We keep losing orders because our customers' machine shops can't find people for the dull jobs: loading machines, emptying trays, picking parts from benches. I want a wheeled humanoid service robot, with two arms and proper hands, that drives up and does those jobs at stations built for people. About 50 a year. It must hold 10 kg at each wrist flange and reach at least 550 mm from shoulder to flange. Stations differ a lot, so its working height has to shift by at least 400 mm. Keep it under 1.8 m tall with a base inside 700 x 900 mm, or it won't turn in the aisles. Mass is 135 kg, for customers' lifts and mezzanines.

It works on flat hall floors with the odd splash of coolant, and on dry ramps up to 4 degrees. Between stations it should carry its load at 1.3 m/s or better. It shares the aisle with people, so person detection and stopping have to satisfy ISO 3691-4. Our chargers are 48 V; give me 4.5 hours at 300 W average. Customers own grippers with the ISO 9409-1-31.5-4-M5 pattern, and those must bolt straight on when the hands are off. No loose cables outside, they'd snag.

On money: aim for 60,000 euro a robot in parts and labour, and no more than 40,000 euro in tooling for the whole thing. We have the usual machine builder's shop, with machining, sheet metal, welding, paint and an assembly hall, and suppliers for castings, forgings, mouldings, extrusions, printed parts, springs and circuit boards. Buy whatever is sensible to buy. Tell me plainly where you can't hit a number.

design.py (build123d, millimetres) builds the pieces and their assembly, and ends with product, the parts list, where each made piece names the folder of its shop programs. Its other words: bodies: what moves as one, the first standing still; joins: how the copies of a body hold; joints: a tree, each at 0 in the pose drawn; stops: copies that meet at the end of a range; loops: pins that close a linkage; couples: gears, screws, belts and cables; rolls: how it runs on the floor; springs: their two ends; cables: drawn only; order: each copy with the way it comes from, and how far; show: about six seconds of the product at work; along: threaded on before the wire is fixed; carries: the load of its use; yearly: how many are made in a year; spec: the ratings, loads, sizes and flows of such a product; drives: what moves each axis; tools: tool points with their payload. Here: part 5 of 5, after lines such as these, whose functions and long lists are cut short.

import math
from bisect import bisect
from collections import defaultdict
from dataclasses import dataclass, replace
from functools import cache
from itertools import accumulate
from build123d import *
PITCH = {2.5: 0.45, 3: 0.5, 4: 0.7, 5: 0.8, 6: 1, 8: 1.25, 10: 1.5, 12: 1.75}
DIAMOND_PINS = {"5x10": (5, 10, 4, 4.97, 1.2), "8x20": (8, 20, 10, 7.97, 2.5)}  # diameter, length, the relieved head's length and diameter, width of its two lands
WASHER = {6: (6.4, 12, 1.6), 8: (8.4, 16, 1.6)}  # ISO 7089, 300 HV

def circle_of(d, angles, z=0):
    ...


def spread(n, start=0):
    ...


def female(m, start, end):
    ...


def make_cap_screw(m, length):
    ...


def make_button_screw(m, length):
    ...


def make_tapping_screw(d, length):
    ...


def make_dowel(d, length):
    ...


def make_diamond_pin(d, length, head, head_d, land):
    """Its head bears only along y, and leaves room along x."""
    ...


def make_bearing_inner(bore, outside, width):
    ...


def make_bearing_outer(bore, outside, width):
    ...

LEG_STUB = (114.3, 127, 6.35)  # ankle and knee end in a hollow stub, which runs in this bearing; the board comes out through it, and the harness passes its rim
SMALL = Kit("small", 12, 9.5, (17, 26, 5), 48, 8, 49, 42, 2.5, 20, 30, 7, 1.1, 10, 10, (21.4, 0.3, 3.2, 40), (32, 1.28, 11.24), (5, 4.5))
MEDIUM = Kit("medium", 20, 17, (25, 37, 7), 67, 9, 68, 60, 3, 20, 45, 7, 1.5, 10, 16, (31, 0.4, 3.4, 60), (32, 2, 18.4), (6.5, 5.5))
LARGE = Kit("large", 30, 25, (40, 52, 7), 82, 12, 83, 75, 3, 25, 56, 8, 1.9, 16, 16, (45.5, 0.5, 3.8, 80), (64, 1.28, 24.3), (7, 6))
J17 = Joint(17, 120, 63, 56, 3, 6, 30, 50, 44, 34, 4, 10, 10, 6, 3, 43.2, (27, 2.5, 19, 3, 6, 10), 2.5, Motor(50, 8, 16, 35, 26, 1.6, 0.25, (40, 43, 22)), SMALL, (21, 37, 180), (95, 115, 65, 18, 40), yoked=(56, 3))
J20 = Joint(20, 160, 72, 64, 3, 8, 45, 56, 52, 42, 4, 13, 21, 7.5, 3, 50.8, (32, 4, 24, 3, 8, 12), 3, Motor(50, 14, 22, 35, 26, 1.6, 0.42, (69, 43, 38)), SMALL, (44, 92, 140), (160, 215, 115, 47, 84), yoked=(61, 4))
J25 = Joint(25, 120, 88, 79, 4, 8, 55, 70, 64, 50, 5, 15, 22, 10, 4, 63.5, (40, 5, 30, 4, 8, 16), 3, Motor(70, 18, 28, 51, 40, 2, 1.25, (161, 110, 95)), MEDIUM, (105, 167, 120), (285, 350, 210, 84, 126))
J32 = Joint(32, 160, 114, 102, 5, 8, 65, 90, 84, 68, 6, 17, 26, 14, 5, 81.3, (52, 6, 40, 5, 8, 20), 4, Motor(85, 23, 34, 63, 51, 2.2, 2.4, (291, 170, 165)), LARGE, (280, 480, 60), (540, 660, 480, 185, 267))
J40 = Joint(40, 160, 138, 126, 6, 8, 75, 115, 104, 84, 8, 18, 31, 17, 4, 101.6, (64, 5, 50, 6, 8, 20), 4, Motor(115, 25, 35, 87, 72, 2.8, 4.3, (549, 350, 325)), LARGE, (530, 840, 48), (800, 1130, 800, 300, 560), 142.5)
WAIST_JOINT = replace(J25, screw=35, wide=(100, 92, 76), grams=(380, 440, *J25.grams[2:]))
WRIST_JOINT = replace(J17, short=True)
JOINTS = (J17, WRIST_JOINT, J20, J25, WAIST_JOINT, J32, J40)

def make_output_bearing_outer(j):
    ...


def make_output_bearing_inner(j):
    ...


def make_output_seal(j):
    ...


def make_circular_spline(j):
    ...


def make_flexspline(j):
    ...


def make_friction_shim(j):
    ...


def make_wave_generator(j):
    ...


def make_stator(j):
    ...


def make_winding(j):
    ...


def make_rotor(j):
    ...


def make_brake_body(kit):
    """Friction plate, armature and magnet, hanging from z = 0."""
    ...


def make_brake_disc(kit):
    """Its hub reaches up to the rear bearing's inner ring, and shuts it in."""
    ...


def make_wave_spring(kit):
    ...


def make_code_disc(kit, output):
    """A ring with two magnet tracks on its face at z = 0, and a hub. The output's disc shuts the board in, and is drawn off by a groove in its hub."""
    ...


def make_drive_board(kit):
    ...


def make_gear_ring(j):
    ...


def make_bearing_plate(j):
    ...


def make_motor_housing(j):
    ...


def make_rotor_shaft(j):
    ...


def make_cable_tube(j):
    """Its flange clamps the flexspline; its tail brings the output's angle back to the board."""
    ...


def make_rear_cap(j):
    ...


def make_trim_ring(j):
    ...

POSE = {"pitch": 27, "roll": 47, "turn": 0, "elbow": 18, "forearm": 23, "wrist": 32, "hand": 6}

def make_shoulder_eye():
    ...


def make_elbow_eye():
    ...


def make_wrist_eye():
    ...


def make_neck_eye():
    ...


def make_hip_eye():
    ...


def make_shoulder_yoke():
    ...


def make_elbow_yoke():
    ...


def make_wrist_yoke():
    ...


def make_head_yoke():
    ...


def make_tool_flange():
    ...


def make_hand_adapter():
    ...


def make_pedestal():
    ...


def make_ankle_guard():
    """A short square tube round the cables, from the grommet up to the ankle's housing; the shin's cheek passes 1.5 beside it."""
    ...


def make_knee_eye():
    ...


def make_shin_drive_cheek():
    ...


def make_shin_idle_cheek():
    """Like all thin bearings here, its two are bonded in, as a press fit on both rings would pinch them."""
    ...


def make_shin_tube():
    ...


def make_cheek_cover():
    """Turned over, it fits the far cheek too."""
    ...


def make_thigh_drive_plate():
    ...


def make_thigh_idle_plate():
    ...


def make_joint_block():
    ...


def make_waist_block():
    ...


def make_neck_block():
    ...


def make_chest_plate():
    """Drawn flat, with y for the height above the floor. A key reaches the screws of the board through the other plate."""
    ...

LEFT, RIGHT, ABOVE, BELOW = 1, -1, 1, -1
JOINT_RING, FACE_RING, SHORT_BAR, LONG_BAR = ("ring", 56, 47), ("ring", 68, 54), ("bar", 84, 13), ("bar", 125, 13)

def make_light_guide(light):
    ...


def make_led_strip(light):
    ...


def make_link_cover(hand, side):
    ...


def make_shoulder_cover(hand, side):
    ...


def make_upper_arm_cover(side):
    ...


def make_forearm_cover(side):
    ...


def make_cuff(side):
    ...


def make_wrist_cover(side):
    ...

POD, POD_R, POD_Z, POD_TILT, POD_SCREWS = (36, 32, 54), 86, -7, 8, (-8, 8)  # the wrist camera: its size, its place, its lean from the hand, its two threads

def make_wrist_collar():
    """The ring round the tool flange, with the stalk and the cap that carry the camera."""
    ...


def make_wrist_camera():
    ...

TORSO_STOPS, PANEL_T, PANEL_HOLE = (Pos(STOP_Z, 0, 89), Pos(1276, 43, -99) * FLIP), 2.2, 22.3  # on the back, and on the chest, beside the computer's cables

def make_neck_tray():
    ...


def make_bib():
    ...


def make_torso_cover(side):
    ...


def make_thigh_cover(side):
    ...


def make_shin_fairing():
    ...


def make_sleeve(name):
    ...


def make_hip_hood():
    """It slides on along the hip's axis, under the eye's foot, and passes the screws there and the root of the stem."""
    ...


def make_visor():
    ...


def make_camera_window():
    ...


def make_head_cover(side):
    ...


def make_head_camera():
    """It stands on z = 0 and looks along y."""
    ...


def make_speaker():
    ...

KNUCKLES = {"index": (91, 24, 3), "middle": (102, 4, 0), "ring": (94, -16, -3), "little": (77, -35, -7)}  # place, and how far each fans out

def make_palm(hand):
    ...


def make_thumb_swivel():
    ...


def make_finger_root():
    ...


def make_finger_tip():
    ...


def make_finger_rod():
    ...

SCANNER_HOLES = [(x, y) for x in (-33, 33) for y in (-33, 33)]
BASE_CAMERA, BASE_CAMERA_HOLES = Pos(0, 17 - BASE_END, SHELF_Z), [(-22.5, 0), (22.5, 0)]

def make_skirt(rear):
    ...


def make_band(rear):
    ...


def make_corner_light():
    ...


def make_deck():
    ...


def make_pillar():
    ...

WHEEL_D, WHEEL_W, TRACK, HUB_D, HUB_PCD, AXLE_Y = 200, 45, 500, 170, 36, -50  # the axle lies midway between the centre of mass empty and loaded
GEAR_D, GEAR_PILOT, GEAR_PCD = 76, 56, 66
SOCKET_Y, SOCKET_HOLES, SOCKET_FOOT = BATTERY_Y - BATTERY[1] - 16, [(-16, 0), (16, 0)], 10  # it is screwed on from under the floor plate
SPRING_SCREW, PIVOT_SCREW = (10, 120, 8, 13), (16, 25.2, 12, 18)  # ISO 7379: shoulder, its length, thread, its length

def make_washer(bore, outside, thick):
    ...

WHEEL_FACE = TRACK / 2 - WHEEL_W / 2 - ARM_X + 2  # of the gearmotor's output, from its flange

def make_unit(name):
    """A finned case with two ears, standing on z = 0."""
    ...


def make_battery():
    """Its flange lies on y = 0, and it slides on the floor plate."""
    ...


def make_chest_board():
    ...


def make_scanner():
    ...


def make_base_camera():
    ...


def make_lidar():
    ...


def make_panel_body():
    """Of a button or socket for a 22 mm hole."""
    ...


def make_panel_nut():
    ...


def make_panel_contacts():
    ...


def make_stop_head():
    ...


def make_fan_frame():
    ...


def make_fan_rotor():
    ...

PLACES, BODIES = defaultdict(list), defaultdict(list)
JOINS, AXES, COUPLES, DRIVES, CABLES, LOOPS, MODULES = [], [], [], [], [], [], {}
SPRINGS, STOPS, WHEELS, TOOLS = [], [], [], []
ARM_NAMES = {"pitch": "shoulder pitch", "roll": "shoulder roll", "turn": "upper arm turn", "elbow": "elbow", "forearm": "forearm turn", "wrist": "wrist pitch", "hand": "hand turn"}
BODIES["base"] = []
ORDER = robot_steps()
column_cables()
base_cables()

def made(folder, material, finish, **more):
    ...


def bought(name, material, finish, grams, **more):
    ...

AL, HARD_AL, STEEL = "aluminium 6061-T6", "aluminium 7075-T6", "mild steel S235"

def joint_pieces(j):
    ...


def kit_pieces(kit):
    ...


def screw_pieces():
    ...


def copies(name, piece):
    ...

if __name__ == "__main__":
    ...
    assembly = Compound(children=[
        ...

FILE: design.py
        *copies("Pillar", make_pillar()),  # Pillar
        *copies("Scanner", make_scanner()),  # Scanner
        *copies("Base camera", make_base_camera()),  # Base camera
        *copies("Lidar", make_lidar()),  # Lidar
        *copies("Pedestal", make_pedestal()),  # Pedestal
        *copies("Ankle guard", make_ankle_guard()),  # Ankle guard
        *copies("Knee eye", make_knee_eye()),  # Knee eye
        *copies("Shin drive cheek", make_shin_drive_cheek()),  # Shin drive cheek
        *copies("Hip hood", make_hip_hood()),  # Hip hood
        *copies("Left link front cover", make_link_cover(LEFT, ABOVE)),  # Left link front cover
        *copies("Left link rear cover", make_link_cover(LEFT, BELOW)),  # Left link rear cover
        *copies("Right link front cover", make_link_cover(RIGHT, ABOVE)),  # Right link front cover
        *copies("Right link rear cover", make_link_cover(RIGHT, BELOW)),  # Right link rear cover
        *copies("Ankle sleeve", make_sleeve("Ankle")),  # Ankle sleeve
        *copies("Knee sleeve", make_sleeve("Knee")),  # Knee sleeve
        *copies("Shin tube", make_shin_tube()),  # Shin tube
        *copies("Shin fairing", make_shin_fairing()),  # Shin fairing
        *copies("Shin idle cheek", make_shin_idle_cheek()),  # Shin idle cheek
        *copies("Cheek cover", make_cheek_cover()),  # Cheek cover
        *copies("Joint block", make_joint_block()),  # Joint block
        *copies("Waist block", make_waist_block()),  # Waist block
        *copies("Hip eye", make_hip_eye()),  # Hip eye
        *copies("Hip sleeve", make_sleeve("Hip")),  # Hip sleeve
        *copies("Thigh drive plate", make_thigh_drive_plate()),  # Thigh drive plate
        *copies("Thigh idle plate", make_thigh_idle_plate()),  # Thigh idle plate
        *copies("Deck", make_deck()),  # Deck
        *copies("Thigh front cover", make_thigh_cover(BELOW)),  # Thigh front cover
        *copies("Thigh rear cover", make_thigh_cover(ABOVE)),  # Thigh rear cover
        *copies("Long light LEDs", make_led_strip(LONG_BAR)),  # Long light LEDs
        *copies("Long light guide", make_light_guide(LONG_BAR)),  # Long light guide
        *copies("Neck block", make_neck_block()),  # Neck block
        *copies("Chest plate", make_chest_plate()),  # Chest plate
        *copies("Shoulder eye", make_shoulder_eye()),  # Shoulder eye
        *copies("Shoulder yoke", make_shoulder_yoke()),  # Shoulder yoke
        *copies("Left shoulder front cover", make_shoulder_cover(LEFT, ABOVE)),  # Left shoulder front cover
        *copies("Left shoulder rear cover", make_shoulder_cover(LEFT, BELOW)),  # Left shoulder rear cover
        *copies("Ring light LEDs", make_led_strip(JOINT_RING)),  # Ring light LEDs
        *copies("Ring light guide", make_light_guide(JOINT_RING)),  # Ring light guide
        *copies("Elbow eye", make_elbow_eye()),  # Elbow eye
        *copies("Upper arm cover A", make_upper_arm_cover(ABOVE)),  # Upper arm cover A
        *copies("Upper arm cover B", make_upper_arm_cover(BELOW)),  # Upper arm cover B
        *copies("Elbow yoke", make_elbow_yoke()),  # Elbow yoke
        *copies("Forearm outer cover", make_forearm_cover(ABOVE)),  # Forearm outer cover
        *copies("Forearm inner cover", make_forearm_cover(BELOW)),  # Forearm inner cover
        *copies("Wrist eye", make_wrist_eye()),  # Wrist eye
        *copies("Cuff rear cover", make_cuff(ABOVE)),  # Cuff rear cover
        *copies("Cuff front cover", make_cuff(BELOW)),  # Cuff front cover
        *copies("Wrist yoke", make_wrist_yoke()),  # Wrist yoke
        *copies("Wrist outer cover", make_wrist_cover(ABOVE)),  # Wrist outer cover
        *copies("Wrist inner cover", make_wrist_cover(BELOW)),  # Wrist inner cover
        *copies("Left palm", make_palm(LEFT)),  # Left palm
        *copies("Thumb swivel", make_thumb_swivel()),  # Thumb swivel
        *copies("Finger root", make_finger_root()),  # Finger root
        *copies("Finger tip", make_finger_tip()),  # Finger tip
        *copies("Finger rod", make_finger_rod()),  # Finger rod
        *copies("Tool flange", make_tool_flange()),  # Tool flange
        *copies("Wrist collar", make_wrist_collar()),  # Wrist collar
        *copies("Wrist camera", make_wrist_camera()),  # Wrist camera
        *copies("Hand adapter", make_hand_adapter()),  # Hand adapter
        *copies("Right shoulder front cover", make_shoulder_cover(RIGHT, ABOVE)),  # Right shoulder front cover
        *copies("Right shoulder rear cover", make_shoulder_cover(RIGHT, BELOW)),  # Right shoulder rear cover
        *copies("Right palm", make_palm(RIGHT)),  # Right palm
        *copies("Chest board", make_chest_board()),  # Chest board
        *copies("Chest computer", make_unit("Chest computer")),  # Chest computer
        *copies("Fan frame", make_fan_frame()),  # Fan frame
        *copies("Fan rotor", make_fan_rotor()),  # Fan rotor
        *copies("Neck tray", make_neck_tray()),  # Neck tray
        *copies("Chest cover", make_torso_cover(BELOW)),  # Chest cover
        *copies("Back cover", make_torso_cover(ABOVE)),  # Back cover
        *copies("Bib", make_bib()),  # Bib
        *copies("Short light LEDs", make_led_strip(SHORT_BAR)),  # Short light LEDs
        *copies("Short light guide", make_light_guide(SHORT_BAR)),  # Short light guide
        *copies("Stop button", make_panel_body()),  # Stop button
        *copies("Stop button head", make_stop_head()),  # Stop button head
        *copies("Stop button nut", make_panel_nut()),  # Stop button nut
        *copies("Stop button contacts", make_panel_contacts()),  # Stop button contacts
        *copies("Head yoke", make_head_yoke()),  # Head yoke
        *copies("Head camera", make_head_camera()),  # Head camera
        *copies("Head front cover", make_head_cover(BELOW)),  # Head front cover
        *copies("Head rear cover", make_head_cover(ABOVE)),  # Head rear cover
        *copies("Neck eye", make_neck_eye()),  # Neck eye
        *copies("Speaker", make_speaker()),  # Speaker
        *copies("Face light LEDs", make_led_strip(FACE_RING)),  # Face light LEDs
        *copies("Face light guide", make_light_guide(FACE_RING)),  # Face light guide
        *copies("Visor", make_visor()),  # Visor
        *copies("Camera window", make_camera_window()),  # Camera window
        *copies("Front skirt", make_skirt(rear=False)),  # Front skirt
        *copies("Front band", make_band(rear=False)),  # Front band
        *copies("Corner light", make_corner_light()),  # Corner light
        *copies("Rear skirt", make_skirt(rear=True)),  # Rear skirt
        *copies("Rear band", make_band(rear=True)),  # Rear band
        *copies("Power switch", make_panel_body()),  # Power switch
        *copies("Power switch nut", make_panel_nut()),  # Power switch nut
        *copies("Power switch contacts", make_panel_contacts()),  # Power switch contacts
        *copies("Charging socket", make_panel_body()),  # Charging socket
        *copies("Charging socket nut", make_panel_nut()),  # Charging socket nut
        *copies("Charging socket contacts", make_panel_contacts()),  # Charging socket contacts
        *copies("Release button", make_panel_body()),  # Release button
        *copies("Release button nut", make_panel_nut()),  # Release button nut
        *copies("Release button contacts", make_panel_contacts()),  # Release button contacts
        *copies("Battery", make_battery()),  # Battery
        *copies("Output bearing 40 outer", make_output_bearing_outer(J40)),  # Output bearing 40 outer
        *copies("Output bearing 40 inner", make_output_bearing_inner(J40)),  # Output bearing 40 inner
        *copies("Output seal 40", make_output_seal(J40)),  # Output seal 40
        *copies("Flexspline 40", make_flexspline(J40)),  # Flexspline 40
        *copies("Cable tube 40", make_cable_tube(J40)),  # Cable tube 40
        *copies("Friction shim 40", make_friction_shim(J40)),  # Friction shim 40
        *copies("Motor housing 40", make_motor_housing(J40)),  # Motor housing 40
        *copies("Bearing plate 40", make_bearing_plate(J40)),  # Bearing plate 40
        *copies("Rotor shaft 40", make_rotor_shaft(J40)),  # Rotor shaft 40
        *copies("Stator 40", make_stator(J40)),  # Stator 40
        *copies("Winding 40", make_winding(J40)),  # Winding 40
        *copies("Rotor 40", make_rotor(J40)),  # Rotor 40
        *copies("Wave generator 40", make_wave_generator(J40)),  # Wave generator 40
        *copies("Bearing 40x52x7 outer", make_bearing_outer(40, 52, 7)),  # Bearing 40x52x7 outer
        *copies("Bearing 40x52x7 inner", make_bearing_inner(40, 52, 7)),  # Bearing 40x52x7 inner
        *copies("Circular spline 40", make_circular_spline(J40)),  # Circular spline 40
        *copies("Wave spring large", make_wave_spring(LARGE)),  # Wave spring large
        *copies("Brake large", make_brake_body(LARGE)),  # Brake large
        *copies("Brake disc large", make_brake_disc(LARGE)),  # Brake disc large
        *copies("Motor code disc large", make_code_disc(LARGE, False)),  # Motor code disc large
        *copies("Drive board large", make_drive_board(LARGE)),  # Drive board large
        *copies("Output code disc large", make_code_disc(LARGE, True)),  # Output code disc large
        *copies("Bearing 114.3x127x6.35 outer", make_bearing_outer(*LEG_STUB)),  # Bearing 114.3x127x6.35 outer

        *copies("Bearing 114.3x127x6.35 inner", make_bearing_inner(*LEG_STUB)),  # Bearing 114.3x127x6.35 inner
        *copies("Output bearing 25 outer", make_output_bearing_outer(J25)),  # Output bearing 25 outer
        *copies("Output bearing 25 inner", make_output_bearing_inner(J25)),  # Output bearing 25 inner
        *copies("Output seal 25", make_output_seal(J25)),  # Output seal 25
        *copies("Output bearing 25 wide outer", make_output_bearing_outer(WAIST_JOINT)),  # Output bearing 25 wide outer
        *copies("Output bearing 25 wide inner", make_output_bearing_inner(WAIST_JOINT)),  # Output bearing 25 wide inner
        *copies("Output seal 25 wide", make_output_seal(WAIST_JOINT)),  # Output seal 25 wide
        *copies("Flexspline 25", make_flexspline(J25)),  # Flexspline 25
        *copies("Cable tube 25", make_cable_tube(J25)),  # Cable tube 25
        *copies("Friction shim 25", make_friction_shim(J25)),  # Friction shim 25
        *copies("Motor housing 25", make_motor_housing(J25)),  # Motor housing 25
        *copies("Bearing plate 25", make_bearing_plate(J25)),  # Bearing plate 25
        *copies("Rotor shaft 25", make_rotor_shaft(J25)),  # Rotor shaft 25
        *copies("Stator 25", make_stator(J25)),  # Stator 25
        *copies("Winding 25", make_winding(J25)),  # Winding 25
        *copies("Rotor 25", make_rotor(J25)),  # Rotor 25
        *copies("Wave generator 25", make_wave_generator(J25)),  # Wave generator 25
        *copies("Bearing 25x37x7 outer", make_bearing_outer(25, 37, 7)),  # Bearing 25x37x7 outer
        *copies("Bearing 25x37x7 inner", make_bearing_inner(25, 37, 7)),  # Bearing 25x37x7 inner
        *copies("Circular spline 25", make_circular_spline(J25)),  # Circular spline 25
        *copies("Wave spring medium", make_wave_spring(MEDIUM)),  # Wave spring medium
        *copies("Brake medium", make_brake_body(MEDIUM)),  # Brake medium
        *copies("Brake disc medium", make_brake_disc(MEDIUM)),  # Brake disc medium
        *copies("Motor code disc medium", make_code_disc(MEDIUM, False)),  # Motor code disc medium
        *copies("Drive board medium", make_drive_board(MEDIUM)),  # Drive board medium
        *copies("Output code disc medium", make_code_disc(MEDIUM, True)),  # Output code disc medium
        *copies("Output bearing 32 outer", make_output_bearing_outer(J32)),  # Output bearing 32 outer
        *copies("Output bearing 32 inner", make_output_bearing_inner(J32)),  # Output bearing 32 inner
        *copies("Output seal 32", make_output_seal(J32)),  # Output seal 32
        *copies("Flexspline 32", make_flexspline(J32)),  # Flexspline 32
        *copies("Cable tube 32", make_cable_tube(J32)),  # Cable tube 32
        *copies("Friction shim 32", make_friction_shim(J32)),  # Friction shim 32
        *copies("Motor housing 32", make_motor_housing(J32)),  # Motor housing 32
        *copies("Bearing plate 32", make_bearing_plate(J32)),  # Bearing plate 32
        *copies("Rotor shaft 32", make_rotor_shaft(J32)),  # Rotor shaft 32
        *copies("Stator 32", make_stator(J32)),  # Stator 32
        *copies("Winding 32", make_winding(J32)),  # Winding 32
        *copies("Rotor 32", make_rotor(J32)),  # Rotor 32
        *copies("Wave generator 32", make_wave_generator(J32)),  # Wave generator 32
        *copies("Circular spline 32", make_circular_spline(J32)),  # Circular spline 32
        *copies("Rear cap 32", make_rear_cap(J32)),  # Rear cap 32
        *copies("Output bearing 17 outer", make_output_bearing_outer(J17)),  # Output bearing 17 outer
        *copies("Output bearing 17 inner", make_output_bearing_inner(J17)),  # Output bearing 17 inner
        *copies("Output seal 17", make_output_seal(J17)),  # Output seal 17
        *copies("Flexspline 17", make_flexspline(J17)),  # Flexspline 17
        *copies("Cable tube 17", make_cable_tube(J17)),  # Cable tube 17
        *copies("Friction shim 17", make_friction_shim(J17)),  # Friction shim 17
        *copies("Motor housing 17", make_motor_housing(J17)),  # Motor housing 17
        *copies("Motor housing 17 short", make_motor_housing(WRIST_JOINT)),  # Motor housing 17 short
        *copies("Bearing plate 17", make_bearing_plate(J17)),  # Bearing plate 17
        *copies("Rotor shaft 17", make_rotor_shaft(J17)),  # Rotor shaft 17
        *copies("Stator 17", make_stator(J17)),  # Stator 17
        *copies("Winding 17", make_winding(J17)),  # Winding 17
        *copies("Rotor 17", make_rotor(J17)),  # Rotor 17
        *copies("Wave generator 17", make_wave_generator(J17)),  # Wave generator 17
        *copies("Bearing 17x26x5 outer", make_bearing_outer(17, 26, 5)),  # Bearing 17x26x5 outer
        *copies("Bearing 17x26x5 inner", make_bearing_inner(17, 26, 5)),  # Bearing 17x26x5 inner
        *copies("Circular spline 17", make_circular_spline(J17)),  # Circular spline 17
        *copies("Wave spring small", make_wave_spring(SMALL)),  # Wave spring small
        *copies("Brake small", make_brake_body(SMALL)),  # Brake small
        *copies("Brake disc small", make_brake_disc(SMALL)),  # Brake disc small
        *copies("Motor code disc small", make_code_disc(SMALL, False)),  # Motor code disc small
        *copies("Drive board small", make_drive_board(SMALL)),  # Drive board small
        *copies("Output code disc small", make_code_disc(SMALL, True)),  # Output code disc small
        *copies("Gear ring 20", make_gear_ring(J20)),  # Gear ring 20
        *copies("Output bearing 20 outer", make_output_bearing_outer(J20)),  # Output bearing 20 outer
        *copies("Output bearing 20 inner", make_output_bearing_inner(J20)),  # Output bearing 20 inner
        *copies("Output seal 20", make_output_seal(J20)),  # Output seal 20
        *copies("Flexspline 20", make_flexspline(J20)),  # Flexspline 20
        *copies("Cable tube 20", make_cable_tube(J20)),  # Cable tube 20
        *copies("Friction shim 20", make_friction_shim(J20)),  # Friction shim 20
        *copies("Motor housing 20", make_motor_housing(J20)),  # Motor housing 20
        *copies("Bearing plate 20", make_bearing_plate(J20)),  # Bearing plate 20
        *copies("Rotor shaft 20", make_rotor_shaft(J20)),  # Rotor shaft 20
        *copies("Stator 20", make_stator(J20)),  # Stator 20
        *copies("Winding 20", make_winding(J20)),  # Winding 20
        *copies("Rotor 20", make_rotor(J20)),  # Rotor 20
        *copies("Wave generator 20", make_wave_generator(J20)),  # Wave generator 20
        *copies("Circular spline 20", make_circular_spline(J20)),  # Circular spline 20
        *copies("Trim ring 20", make_trim_ring(J20)),  # Trim ring 20
        *copies("Gear ring 17", make_gear_ring(J17)),  # Gear ring 17
        *copies("Trim ring 17", make_trim_ring(J17)),  # Trim ring 17
        *copies("Dowel 8x20", make_dowel(8, 20)),  # Dowel 8x20
        *copies("Tapping screw 2.9x13", make_tapping_screw(2.9, 13)),  # Tapping screw 2.9x13
        *copies("Dowel 5x10", make_dowel(5, 10)),  # Dowel 5x10
        *copies("Screw M2.5x10", make_cap_screw(2.5, 10)),  # Screw M2.5x10
        *copies("Screw M2.5x20", make_cap_screw(2.5, 20)),  # Screw M2.5x20
        *copies("Screw M3x8", make_cap_screw(3, 8)),  # Screw M3x8
        *copies("Button screw M3x8", make_button_screw(3, 8)),  # Button screw M3x8
        *copies("Screw M3x10", make_cap_screw(3, 10)),  # Screw M3x10
        *copies("Screw M3x12", make_cap_screw(3, 12)),  # Screw M3x12
        *copies("Screw M3x16", make_cap_screw(3, 16)),  # Screw M3x16
        *copies("Screw M3x20", make_cap_screw(3, 20)),  # Screw M3x20
        *copies("Screw M3x25", make_cap_screw(3, 25)),  # Screw M3x25
        *copies("Screw M3x30", make_cap_screw(3, 30)),  # Screw M3x30
        *copies("Screw M3x45", make_cap_screw(3, 45)),  # Screw M3x45
        *copies("Screw M4x8", make_cap_screw(4, 8)),  # Screw M4x8
        *copies("Screw M4x10", make_cap_screw(4, 10)),  # Screw M4x10
        *copies("Button screw M4x10", make_button_screw(4, 10)),  # Button screw M4x10
        *copies("Screw M4x12", make_cap_screw(4, 12)),  # Screw M4x12
        *copies("Screw M4x16", make_cap_screw(4, 16)),  # Screw M4x16
        *copies("Screw M4x20", make_cap_screw(4, 20)),  # Screw M4x20
        *copies("Screw M4x35", make_cap_screw(4, 35)),  # Screw M4x35
        *copies("Screw M4x55", make_cap_screw(4, 55)),  # Screw M4x55
        *copies("Button screw M5x16", make_button_screw(5, 16)),  # Button screw M5x16
        *copies("Screw M5x16", make_cap_screw(5, 16)),  # Screw M5x16
        *copies("Screw M5x20", make_cap_screw(5, 20)),  # Screw M5x20
        *copies("Screw M5x25", make_cap_screw(5, 25)),  # Screw M5x25
        *copies("Screw M5x30", make_cap_screw(5, 30)),  # Screw M5x30
        *copies("Screw M5x65", make_cap_screw(5, 65)),  # Screw M5x65
        *copies("Screw M6x12", make_cap_screw(6, 12)),  # Screw M6x12
        *copies("Screw M6x20", make_cap_screw(6, 20)),  # Screw M6x20
        *copies("Screw M6x75", make_cap_screw(6, 75)),  # Screw M6x75
        *copies("Screw M8x20", make_cap_screw(8, 20)),  # Screw M8x20
        *copies("Button screw M4x16", make_button_screw(4, 16)),  # Button screw M4x16
        *copies("Diamond pin 5x10", make_diamond_pin(*DIAMOND_PINS["5x10"])),  # Diamond pin 5x10
        *copies("Diamond pin 8x20", make_diamond_pin(*DIAMOND_PINS["8x20"])),  # Diamond pin 8x20
        *copies("Washer M6", make_washer(*WASHER[6])),  # Washer M6
        *copies("Washer M8", make_washer(*WASHER[8])),  # Washer M8
        *copies("Screw M10x40", make_cap_screw(10, 40)),  # Screw M10x40
    ])

WHITE, GRAPHITE, BLACK, GREY, SILVER, TEAL = "white paint", "#454547 paint", "black paint", "#8f9094 paint", "#a6a7ab paint", "#3fd4da plastic"
ALUMINIUM_SHEET, DARK_ANODISED, HAND_GREY = "aluminium 5052-H32", "black anodised aluminium", "#3c3c3e plastic"


def several(names, material, finish, **more):
    return {name: made(name.lower().replace(" ", "_"), material, finish, **more) for name in names}


def unit(name, *parts):
    """The parts of one bought unit: each its piece, material, finish, grams and perhaps its threads."""
    return {piece: bought(name, material, finish, grams, **({"threads": more[0]} if more else {})) for piece, material, finish, grams, *more in parts}


def tapped(m, spots, depth):
    return [female(m, (*p, 0)[:3], (*p[:2], (*p, 0)[2] + depth)) for p in spots]


def male(m, start, end, pitch=None):
    return [{"male": True, "d": m, "pitch": pitch or PITCH[m], "from": [0, 0, start], "to": [0, 0, end]}]


def panel_unit(piece, name):
    return unit(name, (piece, "plastic", "black plastic", 11, male(22, 0, -13, 1)), (piece + " nut", "plastic", "black plastic", 2, [female(3, (0, 0, -PANEL_T), (0, 0, -PANEL_T - 6)) | {"d": 22, "pitch": 1}]),
                (piece + " contacts", "plastic, silver contacts", "grey plastic", 24))


STOP_BUTTON = "emergency stop button, 22 mm hole, 40 mm head, twist release, two break contacts 24 V 6 A"
HAND = "five-finger robot hand with six geared motor actuators and its driver, 48 V 1 A, CAN"
WHEEL_MOTOR = "servo gearmotor 48 V 400 W with planetary gearbox 20 to 1, output bearing, 0.75 N m brake and sin/cos safety encoder with two outputs"
PIECES = {k: v for part in (*map(joint_pieces, JOINTS), *map(kit_pieces, (SMALL, MEDIUM, LARGE)), screw_pieces()) for k, v in part.items() if k in PLACES} | {
    **several(["Shin tube", "Joint block", "Waist block", "Neck block", "Chest plate", "Wheel hub", "Swing arm"], AL, "aluminium"),
    **several(["Pedestal", "Knee eye", "Thigh drive plate", "Thigh idle plate", "Elbow eye", "Wrist eye", "Neck eye", "Head yoke",
               "Tool flange", "Hand adapter", "Pillar", "Post", "Rear cap 32"], AL, DARK_ANODISED),
    **several(["Shoulder eye", "Shoulder yoke", "Elbow yoke", "Wrist yoke"], HARD_AL, DARK_ANODISED),
    **several(["Hip eye"], HARD_AL, "grey anodised aluminium"),
    **several(["Shin drive cheek", "Shin idle cheek"], AL, WHITE),
    **several(["Trim ring 17", "Trim ring 20"], AL, "grey anodised aluminium"),
    **several(["Floor plate", "Tunnel", "Pedestal pad", "Castor hat", "Pivot block"], STEEL, BLACK),
    **several(["Front skirt", "Rear skirt", "Ankle sleeve", "Knee sleeve"], ALUMINIUM_SHEET, GRAPHITE),
    **several(["Front band", "Rear band", "Hip sleeve"], ALUMINIUM_SHEET, GREY),
    **several(["Shelf", "Left well wall", "Right well wall", "Well floor"], ALUMINIUM_SHEET, BLACK),
    **several(["Drain pipe"], AL, BLACK),
    **several(["Spring guide"], "acetal (POM)", "black plastic"),
    **several(["Spring seat"], "PA12", "grey plastic"),
    **several(["Cheek cover"], ALUMINIUM_SHEET, WHITE),
    **several(["Deck"], "ABS", "white plastic"),
    **several([f"{side} shoulder {half} cover" for side in ("Left", "Right") for half in ("front", "rear")] + ["Forearm outer cover", "Forearm inner cover"], "PA12", WHITE, inside=BLACK),
    **several(["Wrist collar", "Chest cover", "Back cover", "Shin fairing"], "PA12", WHITE),
    **several(["Upper arm cover A", "Upper arm cover B", "Wrist outer cover", "Wrist inner cover", "Thigh front cover", "Thigh rear cover", "Hip hood", "Cuff front cover", "Cuff rear cover"], "PA12", GRAPHITE),
    **several([f"{side} link {half} cover" for side in ("Left", "Right") for half in ("front", "rear")], "PA12", GRAPHITE),
    **several(["Head front cover", "Head rear cover"], "PA12", SILVER),
    **several(["Bib"], "PA12", GREY),
    **several(["Neck tray", "Ankle guard"], "PA12", BLACK),
    **several(["Visor", "Camera window"], "acrylic", "#262628 plastic"),
    **several([f"{light} light guide" for light in ("Ring", "Face", "Short", "Long")], "acrylic", TEAL),
    **several(["Power board", "Chest board"], "FR4", "green"),
    "Wheel spring": made("wheel_spring", "spring steel", "zinc steel"),
    "Ring light LEDs": bought("LED ring 54 mm, 24 V 0.7 W, with leads", "FR4", "white plastic", 2),
    "Face light LEDs": bought("LED ring 66 mm, 24 V 1 W, with leads", "FR4", "white plastic", 3),
    "Short light LEDs": bought("LED strip 82 mm, 24 V 0.5 W, with leads", "FR4", "white plastic", 2),
    "Long light LEDs": bought("LED strip 123 mm, 24 V 0.8 W, with leads", "FR4", "white plastic", 3),
    "Corner light": bought("silicone LED strip 13 x 4, 24 V 2 W, with leads", "silicone", TEAL, 14),
    "Board spacer": bought("brass spacer 5 x 3.2 x 4", "brass", "brass", 0.4),
    "Cable bush": bought("split nylon cable bush 14 x 18 x 21 with collar", "PA6", "black plastic", 2.6),
    "Pivot bush": bought("sintered bronze bush 16 x 22 x 25", "sintered bronze SINT-A50, oil-soaked", "bronze", 30),
    "Pivot screw": bought("shoulder screw ISO 7379 16 x 25, M12", "alloy steel 12.9", "blackened steel", 92, threads=male(PIVOT_SCREW[2], 0, -PIVOT_SCREW[3])),
    "Spring screw": bought("shoulder screw ISO 7379 10 x 120, M8", "alloy steel 12.9", "blackened steel", 87, threads=male(SPRING_SCREW[2], 0, -SPRING_SCREW[3])),
    "Diamond pin 5x10": bought("diamond locating pin 5 m6 x 10, head 4.97, straight, to press in, hardened", "alloy steel", "ground steel", 1.3),
    "Diamond pin 8x20": bought("diamond locating pin 8 m6 x 20, head 7.97, straight, to press in, hardened", "alloy steel", "ground steel", 6.5),
    "Lock nut": {"bought": "ISO4035 M8", "finish": "zinc steel"},
    **dict.fromkeys(("Bearing 114.3x127x6.35 outer", "Bearing 114.3x127x6.35 inner"), bought("thin section bearing 114.3 x 127 x 6.35, radial, 8 kN", "bearing steel", "ground steel", 49)),
    "Spring washer": bought("large washer ISO 7093 10.5 x 30 x 2.5", STEEL, "zinc steel", 12),
    "Leg grommet": bought("split sealing grommet 20 x 31 with collar, for cables of 6 and 8", "rubber EPDM", "black rubber", 10),
    "Tyre": bought("polyurethane tyre 200 x 45, bore 170, 93 Shore A", "polyurethane", "black rubber", 460),
    **unit("twin-wheel swivel castor with plate, polyurethane wheels 63 mm on ball bearings, 85 high, trail 16, 150 kg",
           ("Castor plate", STEEL, "zinc steel", 180), ("Castor fork", STEEL, "zinc steel", 300), ("Castor wheel", "polyurethane on aluminium", "grey plastic", 85)),
    **unit(WHEEL_MOTOR, ("Wheel motor", "aluminium, steel, copper", "black paint", 2500, tapped(5, circle_of(GEAR_PCD, spread(4, 45)), -12)),
           ("Wheel motor output", "alloy steel", "bright steel", 600, tapped(6, circle_of(HUB_PCD, spread(6), WHEEL_FACE), -14))),
    "Battery": bought("lithium iron phosphate battery, 15 cells, 48 V 40 Ah, 54.8 V full, 60 A, with protection board, thermistor and CAN", "cells in a steel case", GRAPHITE, 18700),
    "Battery socket": bought("blind-mate battery socket 60 V 80 A with signal pins", "plastic, copper", "black plastic", 55, threads=tapped(4, SOCKET_HOLES, SOCKET_FOOT)),
    "Main fuse": bought("bolt-down fuse 50 A 58 V in its holder", "plastic, copper", "black plastic", 70),
    "Contactor": bought("contactor 48 V 100 A, coil 24 V 3 W, with mirror contact", "plastic, copper", "black plastic", 220),
    "Converter": bought("DC converter 48 V to 24 V 15 A", "aluminium case", "aluminium", 420),
    "Wheel driver": bought("servo driver 48 V 15 A, 30 A peak, 24 V logic, with CAN, two-channel safe torque off and a brake output on its own feed", "aluminium case", DARK_ANODISED, 300),
    "Safety controller": bought("two-channel safety controller 24 V 5 W with speed monitor for two sin/cos encoders, timed and field-switching outputs, two fused 6 A relay outputs and Ethernet", "plastic case", "yellow plastic", 260),
    "Base computer": bought("fanless motion computer 24 V 15 W with four CAN FD ports, six Ethernet ports and inertial sensor", "aluminium case", DARK_ANODISED, 650),
    "Chest computer": bought("vision and motion computer 24 V 15 W with four CAN FD ports, Ethernet, WLAN with built-in antennas, three powered camera links and three light outputs", "aluminium case", DARK_ANODISED, 220),
    "Brake resistor": bought("braking resistor 4.7 ohm 100 W, 2000 J pulse, with thermal cut-out", "aluminium case", "aluminium", 130),
    "Precharge resistor": bought("precharge resistor 3.3 ohm 25 W, 100 J pulse, with its own 20 A relay, coil 24 V", "aluminium case", "aluminium", 60),
    "Scanner": bought("safety laser scanner 270 degrees, 3 m, 24 V 6 W, with switched fields and Ethernet", "aluminium case", "black plastic", 550, threads=tapped(4, SCANNER_HOLES, -10)),
    "Lidar": bought("dome lidar 360 degrees, 24 V 6 W, with Ethernet", "aluminium case, coated dome", "#3766a8 plastic", 240),
    "Base camera": bought("depth camera 90 x 25 x 37, 5 V 3 W", "aluminium case", "black plastic", 110, threads=tapped(3, BASE_CAMERA_HOLES, -8)),
    "Head camera": bought("wide-angle depth camera 42 x 22 x 26, 24 V 4 W over a 3 mm coax plug, with outputs for a speaker and a light", "aluminium case", "black plastic", 45, threads=tapped(3, [(-10, 0), (10, 0)], 6)),
    "Wrist camera": bought("wrist depth camera 36 x 32 x 54, 24 V 2 W over a 3 mm coax plug", "plastic case", "#58585a plastic", 90, threads=tapped(3, [(x, 0) for x in POD_SCREWS], 8)),
    "Speaker": bought("speaker 40 mm, 8 ohm 1 W", "steel, plastic", "black plastic", 8),
    **unit("brushless fan motor with impeller and frame 60 x 15, 24 V 1.5 W", ("Fan frame", "plastic", "black plastic", 24), ("Fan rotor", "plastic", "black plastic", 17)),
    **panel_unit("Stop button", STOP_BUTTON), "Stop button head": bought(STOP_BUTTON, "plastic", "red plastic", 20),
    **panel_unit("Release button", "push button, 22 mm hole, hold to run, two make contacts 24 V 2 A"),
    **panel_unit("Power switch", "key switch, 22 mm hole, 48 V 10 A"), **panel_unit("Charging socket", "charging socket, 22 mm hole, 60 V 20 A"),
    **unit(HAND, ("Left palm", "aluminium, plastic", HAND_GREY, 520), ("Right palm", "aluminium, plastic", HAND_GREY, 520), ("Thumb swivel", "aluminium", HAND_GREY, 25),
           ("Finger root", "aluminium", HAND_GREY, 18), ("Finger tip", "plastic", HAND_GREY, 14), ("Finger rod", "stainless steel", "steel", 2))}


def stance(leg, head, grip, **arms):
    """Every driven axis. leg: ankle, knee, hip, waist; head: turn, nod; arms: angles from the hanging arm."""
    values = dict(zip(("ankle", "knee", "hip", "waist", "neck turn", "neck nod"), leg + head))
    for side in ("left", "right"):
        values |= {f"{side} {ARM_NAMES[key]}": arms.get(key, 0) - POSE[key] for key in ARM_NAMES}
        values |= {f"{side} {finger}": grip for finger in KNUCKLES} | {f"{side} thumb": grip / 2, f"{side} thumb swivel": 5 + grip / 10}
    return values


# The joints' ranges are those of each axis alone. The controller knows the payload from the joints' currents, and allows only poses whose centre of mass lies 130 inside the castors' contacts
#   at front and rear, and 100 at the sides; a deep bow leans the leg back. The sprung wheels push the base up, with 106 N m about the front contacts, and harder as they brake: all figures count that.
# Upright, with both arms level and 10 kg on each flange, it lies 151 inside, 158 N m are in hand, and the rear would lift at 1.3 m/s2. With loads held out, and in reverse, the base creeps at 0.3 m/s and brakes at 0.5 m/s2.
# It drives at 1.5 m/s, and takes ramps to 5 degrees, only with the elbows in and a margin of 210: the rear would lift at 2.3 m/s2. It brakes at 1; a stop down the ramp asks 1.9, and the wheels' own brakes 1.7.
# The payload of 10 kg is the arm's, at the flange. Further out it falls, to 8.5 kg in the palm; a finger tip gives 12 N.
REACH, CARRY = dict(pitch=58, roll=14, turn=-10, elbow=49, forearm=15, wrist=-15, hand=-15), dict(pitch=25, roll=16, turn=-5, elbow=70, forearm=-20, wrist=10, hand=30)
SHOW = [{"move": {"roll": 400} | stance((3, 6, -3, 0), (-15, 15), 2, pitch=6, roll=20, elbow=84), "seconds": 1.5},
        {"move": {"roll": 400} | stance((42, 85, -15, 0), (0, 30), 2, **REACH), "seconds": 1.5},
        {"move": {"roll": 400} | stance((42, 85, -15, 0), (0, 30), 42, **REACH), "seconds": 0.6},
        {"move": {"roll": 400} | stance((10, 20, -10, 80), (35, 10), 42, **CARRY), "seconds": 1.8},
        {"move": {"roll": 400} | stance((10, 20, -10, 80), (0, 10), 2, **CARRY), "seconds": 0.6}]

product = {
    "name": "Wheeled humanoid robot", "yearly": 50, "pieces": PIECES, "bodies": dict(BODIES), "joins": JOINS, "joints": AXES, "stops": STOPS, "loops": LOOPS, "couples": COUPLES, "drives": DRIVES,
    "springs": SPRINGS, "tools": TOOLS, "rolls": {"along": [0, -1, 0], "wheels": WHEELS}, "order": ORDER, "show": SHOW,
    "carries": [{"on": [tool["on"]], "newtons": 9.81 * tool["payload_kg"]} for tool in TOOLS],
    # Rails:
    #   48 V, 50 A: battery, socket, main fuse, first contactor, power board; a relay charges the drives through a resistor across that contactor, with the second one already closed.
    #     It also feeds the drives' logic and the hands meanwhile. The contactor closes at 90 % of the battery's voltage; if that takes over 0.1 s, the relay opens instead.
    #     From this rail, each with its fuse: each wheel driver 15 A (XT30, 1.5 mm2), and the braking resistor 7.5 A, switched in above 57.5 V.
    #   48 V of the joints: from a screw terminal on that rail, through the second contactor, to another on the board. From it the leg's cable and the body's harness, 25 A each (XT60, 2.5 mm2).
    #     From the chest board, each with its blade fuse: each arm 15 A, waist and neck together 10 A (XT30, 1 mm2, right into the hand). All power cores are ETFE wire.
    #     The computers hold leg and body to 1100 W each, an arm to 650 W, and the whole to 2300 W; lifting 10 kg at 1 m/s takes an arm about 330 W.
    #   48 V ahead of the contactors (the feed): the charging socket, fused 20 A, and through a 10 A fuse and the key switch the converter.
    #   24 V, 15 A: converter, back to the power board. Fused 4 A: base computer, lidar, corner lights, the wheel drivers' logic and the leg's; 7.5 A: safety controller, with scanners, coils and brake lines;
    #     4 A: the body, with chest computer, fan, cameras, lights and the drive boards' logic. Each chain of boards has a resettable 1.5 A fuse in this line and in the brake line.
    #   Brake lines, 24 V, each from its own relay of the safety controller: 3.3 A for the 20 joints, 0.4 A for the wheels. Each drive switches its own brake; a joint's turns its bridge off when its line falls.
    #   5 V: the base camera, from its computer. Each drive board makes its own gate supply, 5 V and 3.3 V.
    # The leg's cable (black, 6: 48 V, 24 V, brake line, CAN) goes to ankle, knee and hip; those of the arms, the waist and the neck start at the chest board, and go from board to board in the same way.
    #   On each board the power cores' ring lugs share two screw terminals, of unlike threads, and the other four cores have a keyed plug in and one out. Lugs and plugs all go on from the open end.
    #   The body's harness (grey, 8) has 48 V, 24 V, the brake line, the four cores of the torso's two stop buttons, and the Ethernet between the computers, which passes both boards by.
    #   Each chain, each wheel driver and the battery has a CAN bus of its own: one line from a terminated port of a computer to the hand, the driver, or a terminating plug in the last board.
    #   Micro coax for the cameras runs in the same sleeves and past the boards; it is not drawn apart, nor are the signal plugs' short ends
    #   Ties hold each cable on both sides of every joint and along its runs in the base; they are left out
    # Each joint's motor (blue) and brake (red) go to its own drive board, whose two nonius readers read the code discs. Each wheel's motor, brake and encoder (orange) go to its wheel driver.
    #   Phase current, held and peak: size 40, 12 and 19 A; 32, 9 and 15 A; 25, 6.5 and 10 A; 20, 3.4 and 7 A; 17, 2 and 3.5 A. The bridges bear 10 A on the small board and 20 A on the others.
    # The stop buttons (yellow), each with two channels in two sleeves, and both scanners go to the safety controller. The chest board puts the contacts of the button on the chest in series with those on the back. The joints get 0.3 s to ramp down; then it drops their brake line and the second contactor,
    #   whatever the computers do. The wheels get 1.5 s; then it drops their drivers' two torque-off inputs, their brake line and the first contactor.
    #   Each wheel's safety encoder has its own cable (yellow) to that controller, which works out speed and direction, switches the scanners' fields by them, and stops the base if it outruns its field.
    #   The field reaches 1.6 m ahead at 1.5 m/s, 0.7 m at 0.8 m/s, and 0.25 m while it creeps, so a bench can be reached. For work at a standstill it covers the arms' reach and the well, but for the bench's own outline.
    #   While the release button is held, both brake lines are live with the contactors open: the wheels roll free, and the joint chosen on the computer can be moved by hand.
    # Ethernet (green) brings the lidar, both scanners, the safety controller and the chest computer to the base computer.
    # Orders and service come by the chest computer's WLAN, through the plastic chest cover.
    # The hands hang on the last board of each arm, the cameras on the chest computer, speaker and face light on the head camera, the chest lights on that computer, and the other lights on the nearest board.
    "cables": CABLES,
    "spec": {"grams": 135000, "volts": 48, "watts": 300, "run_hours": 4.5}}
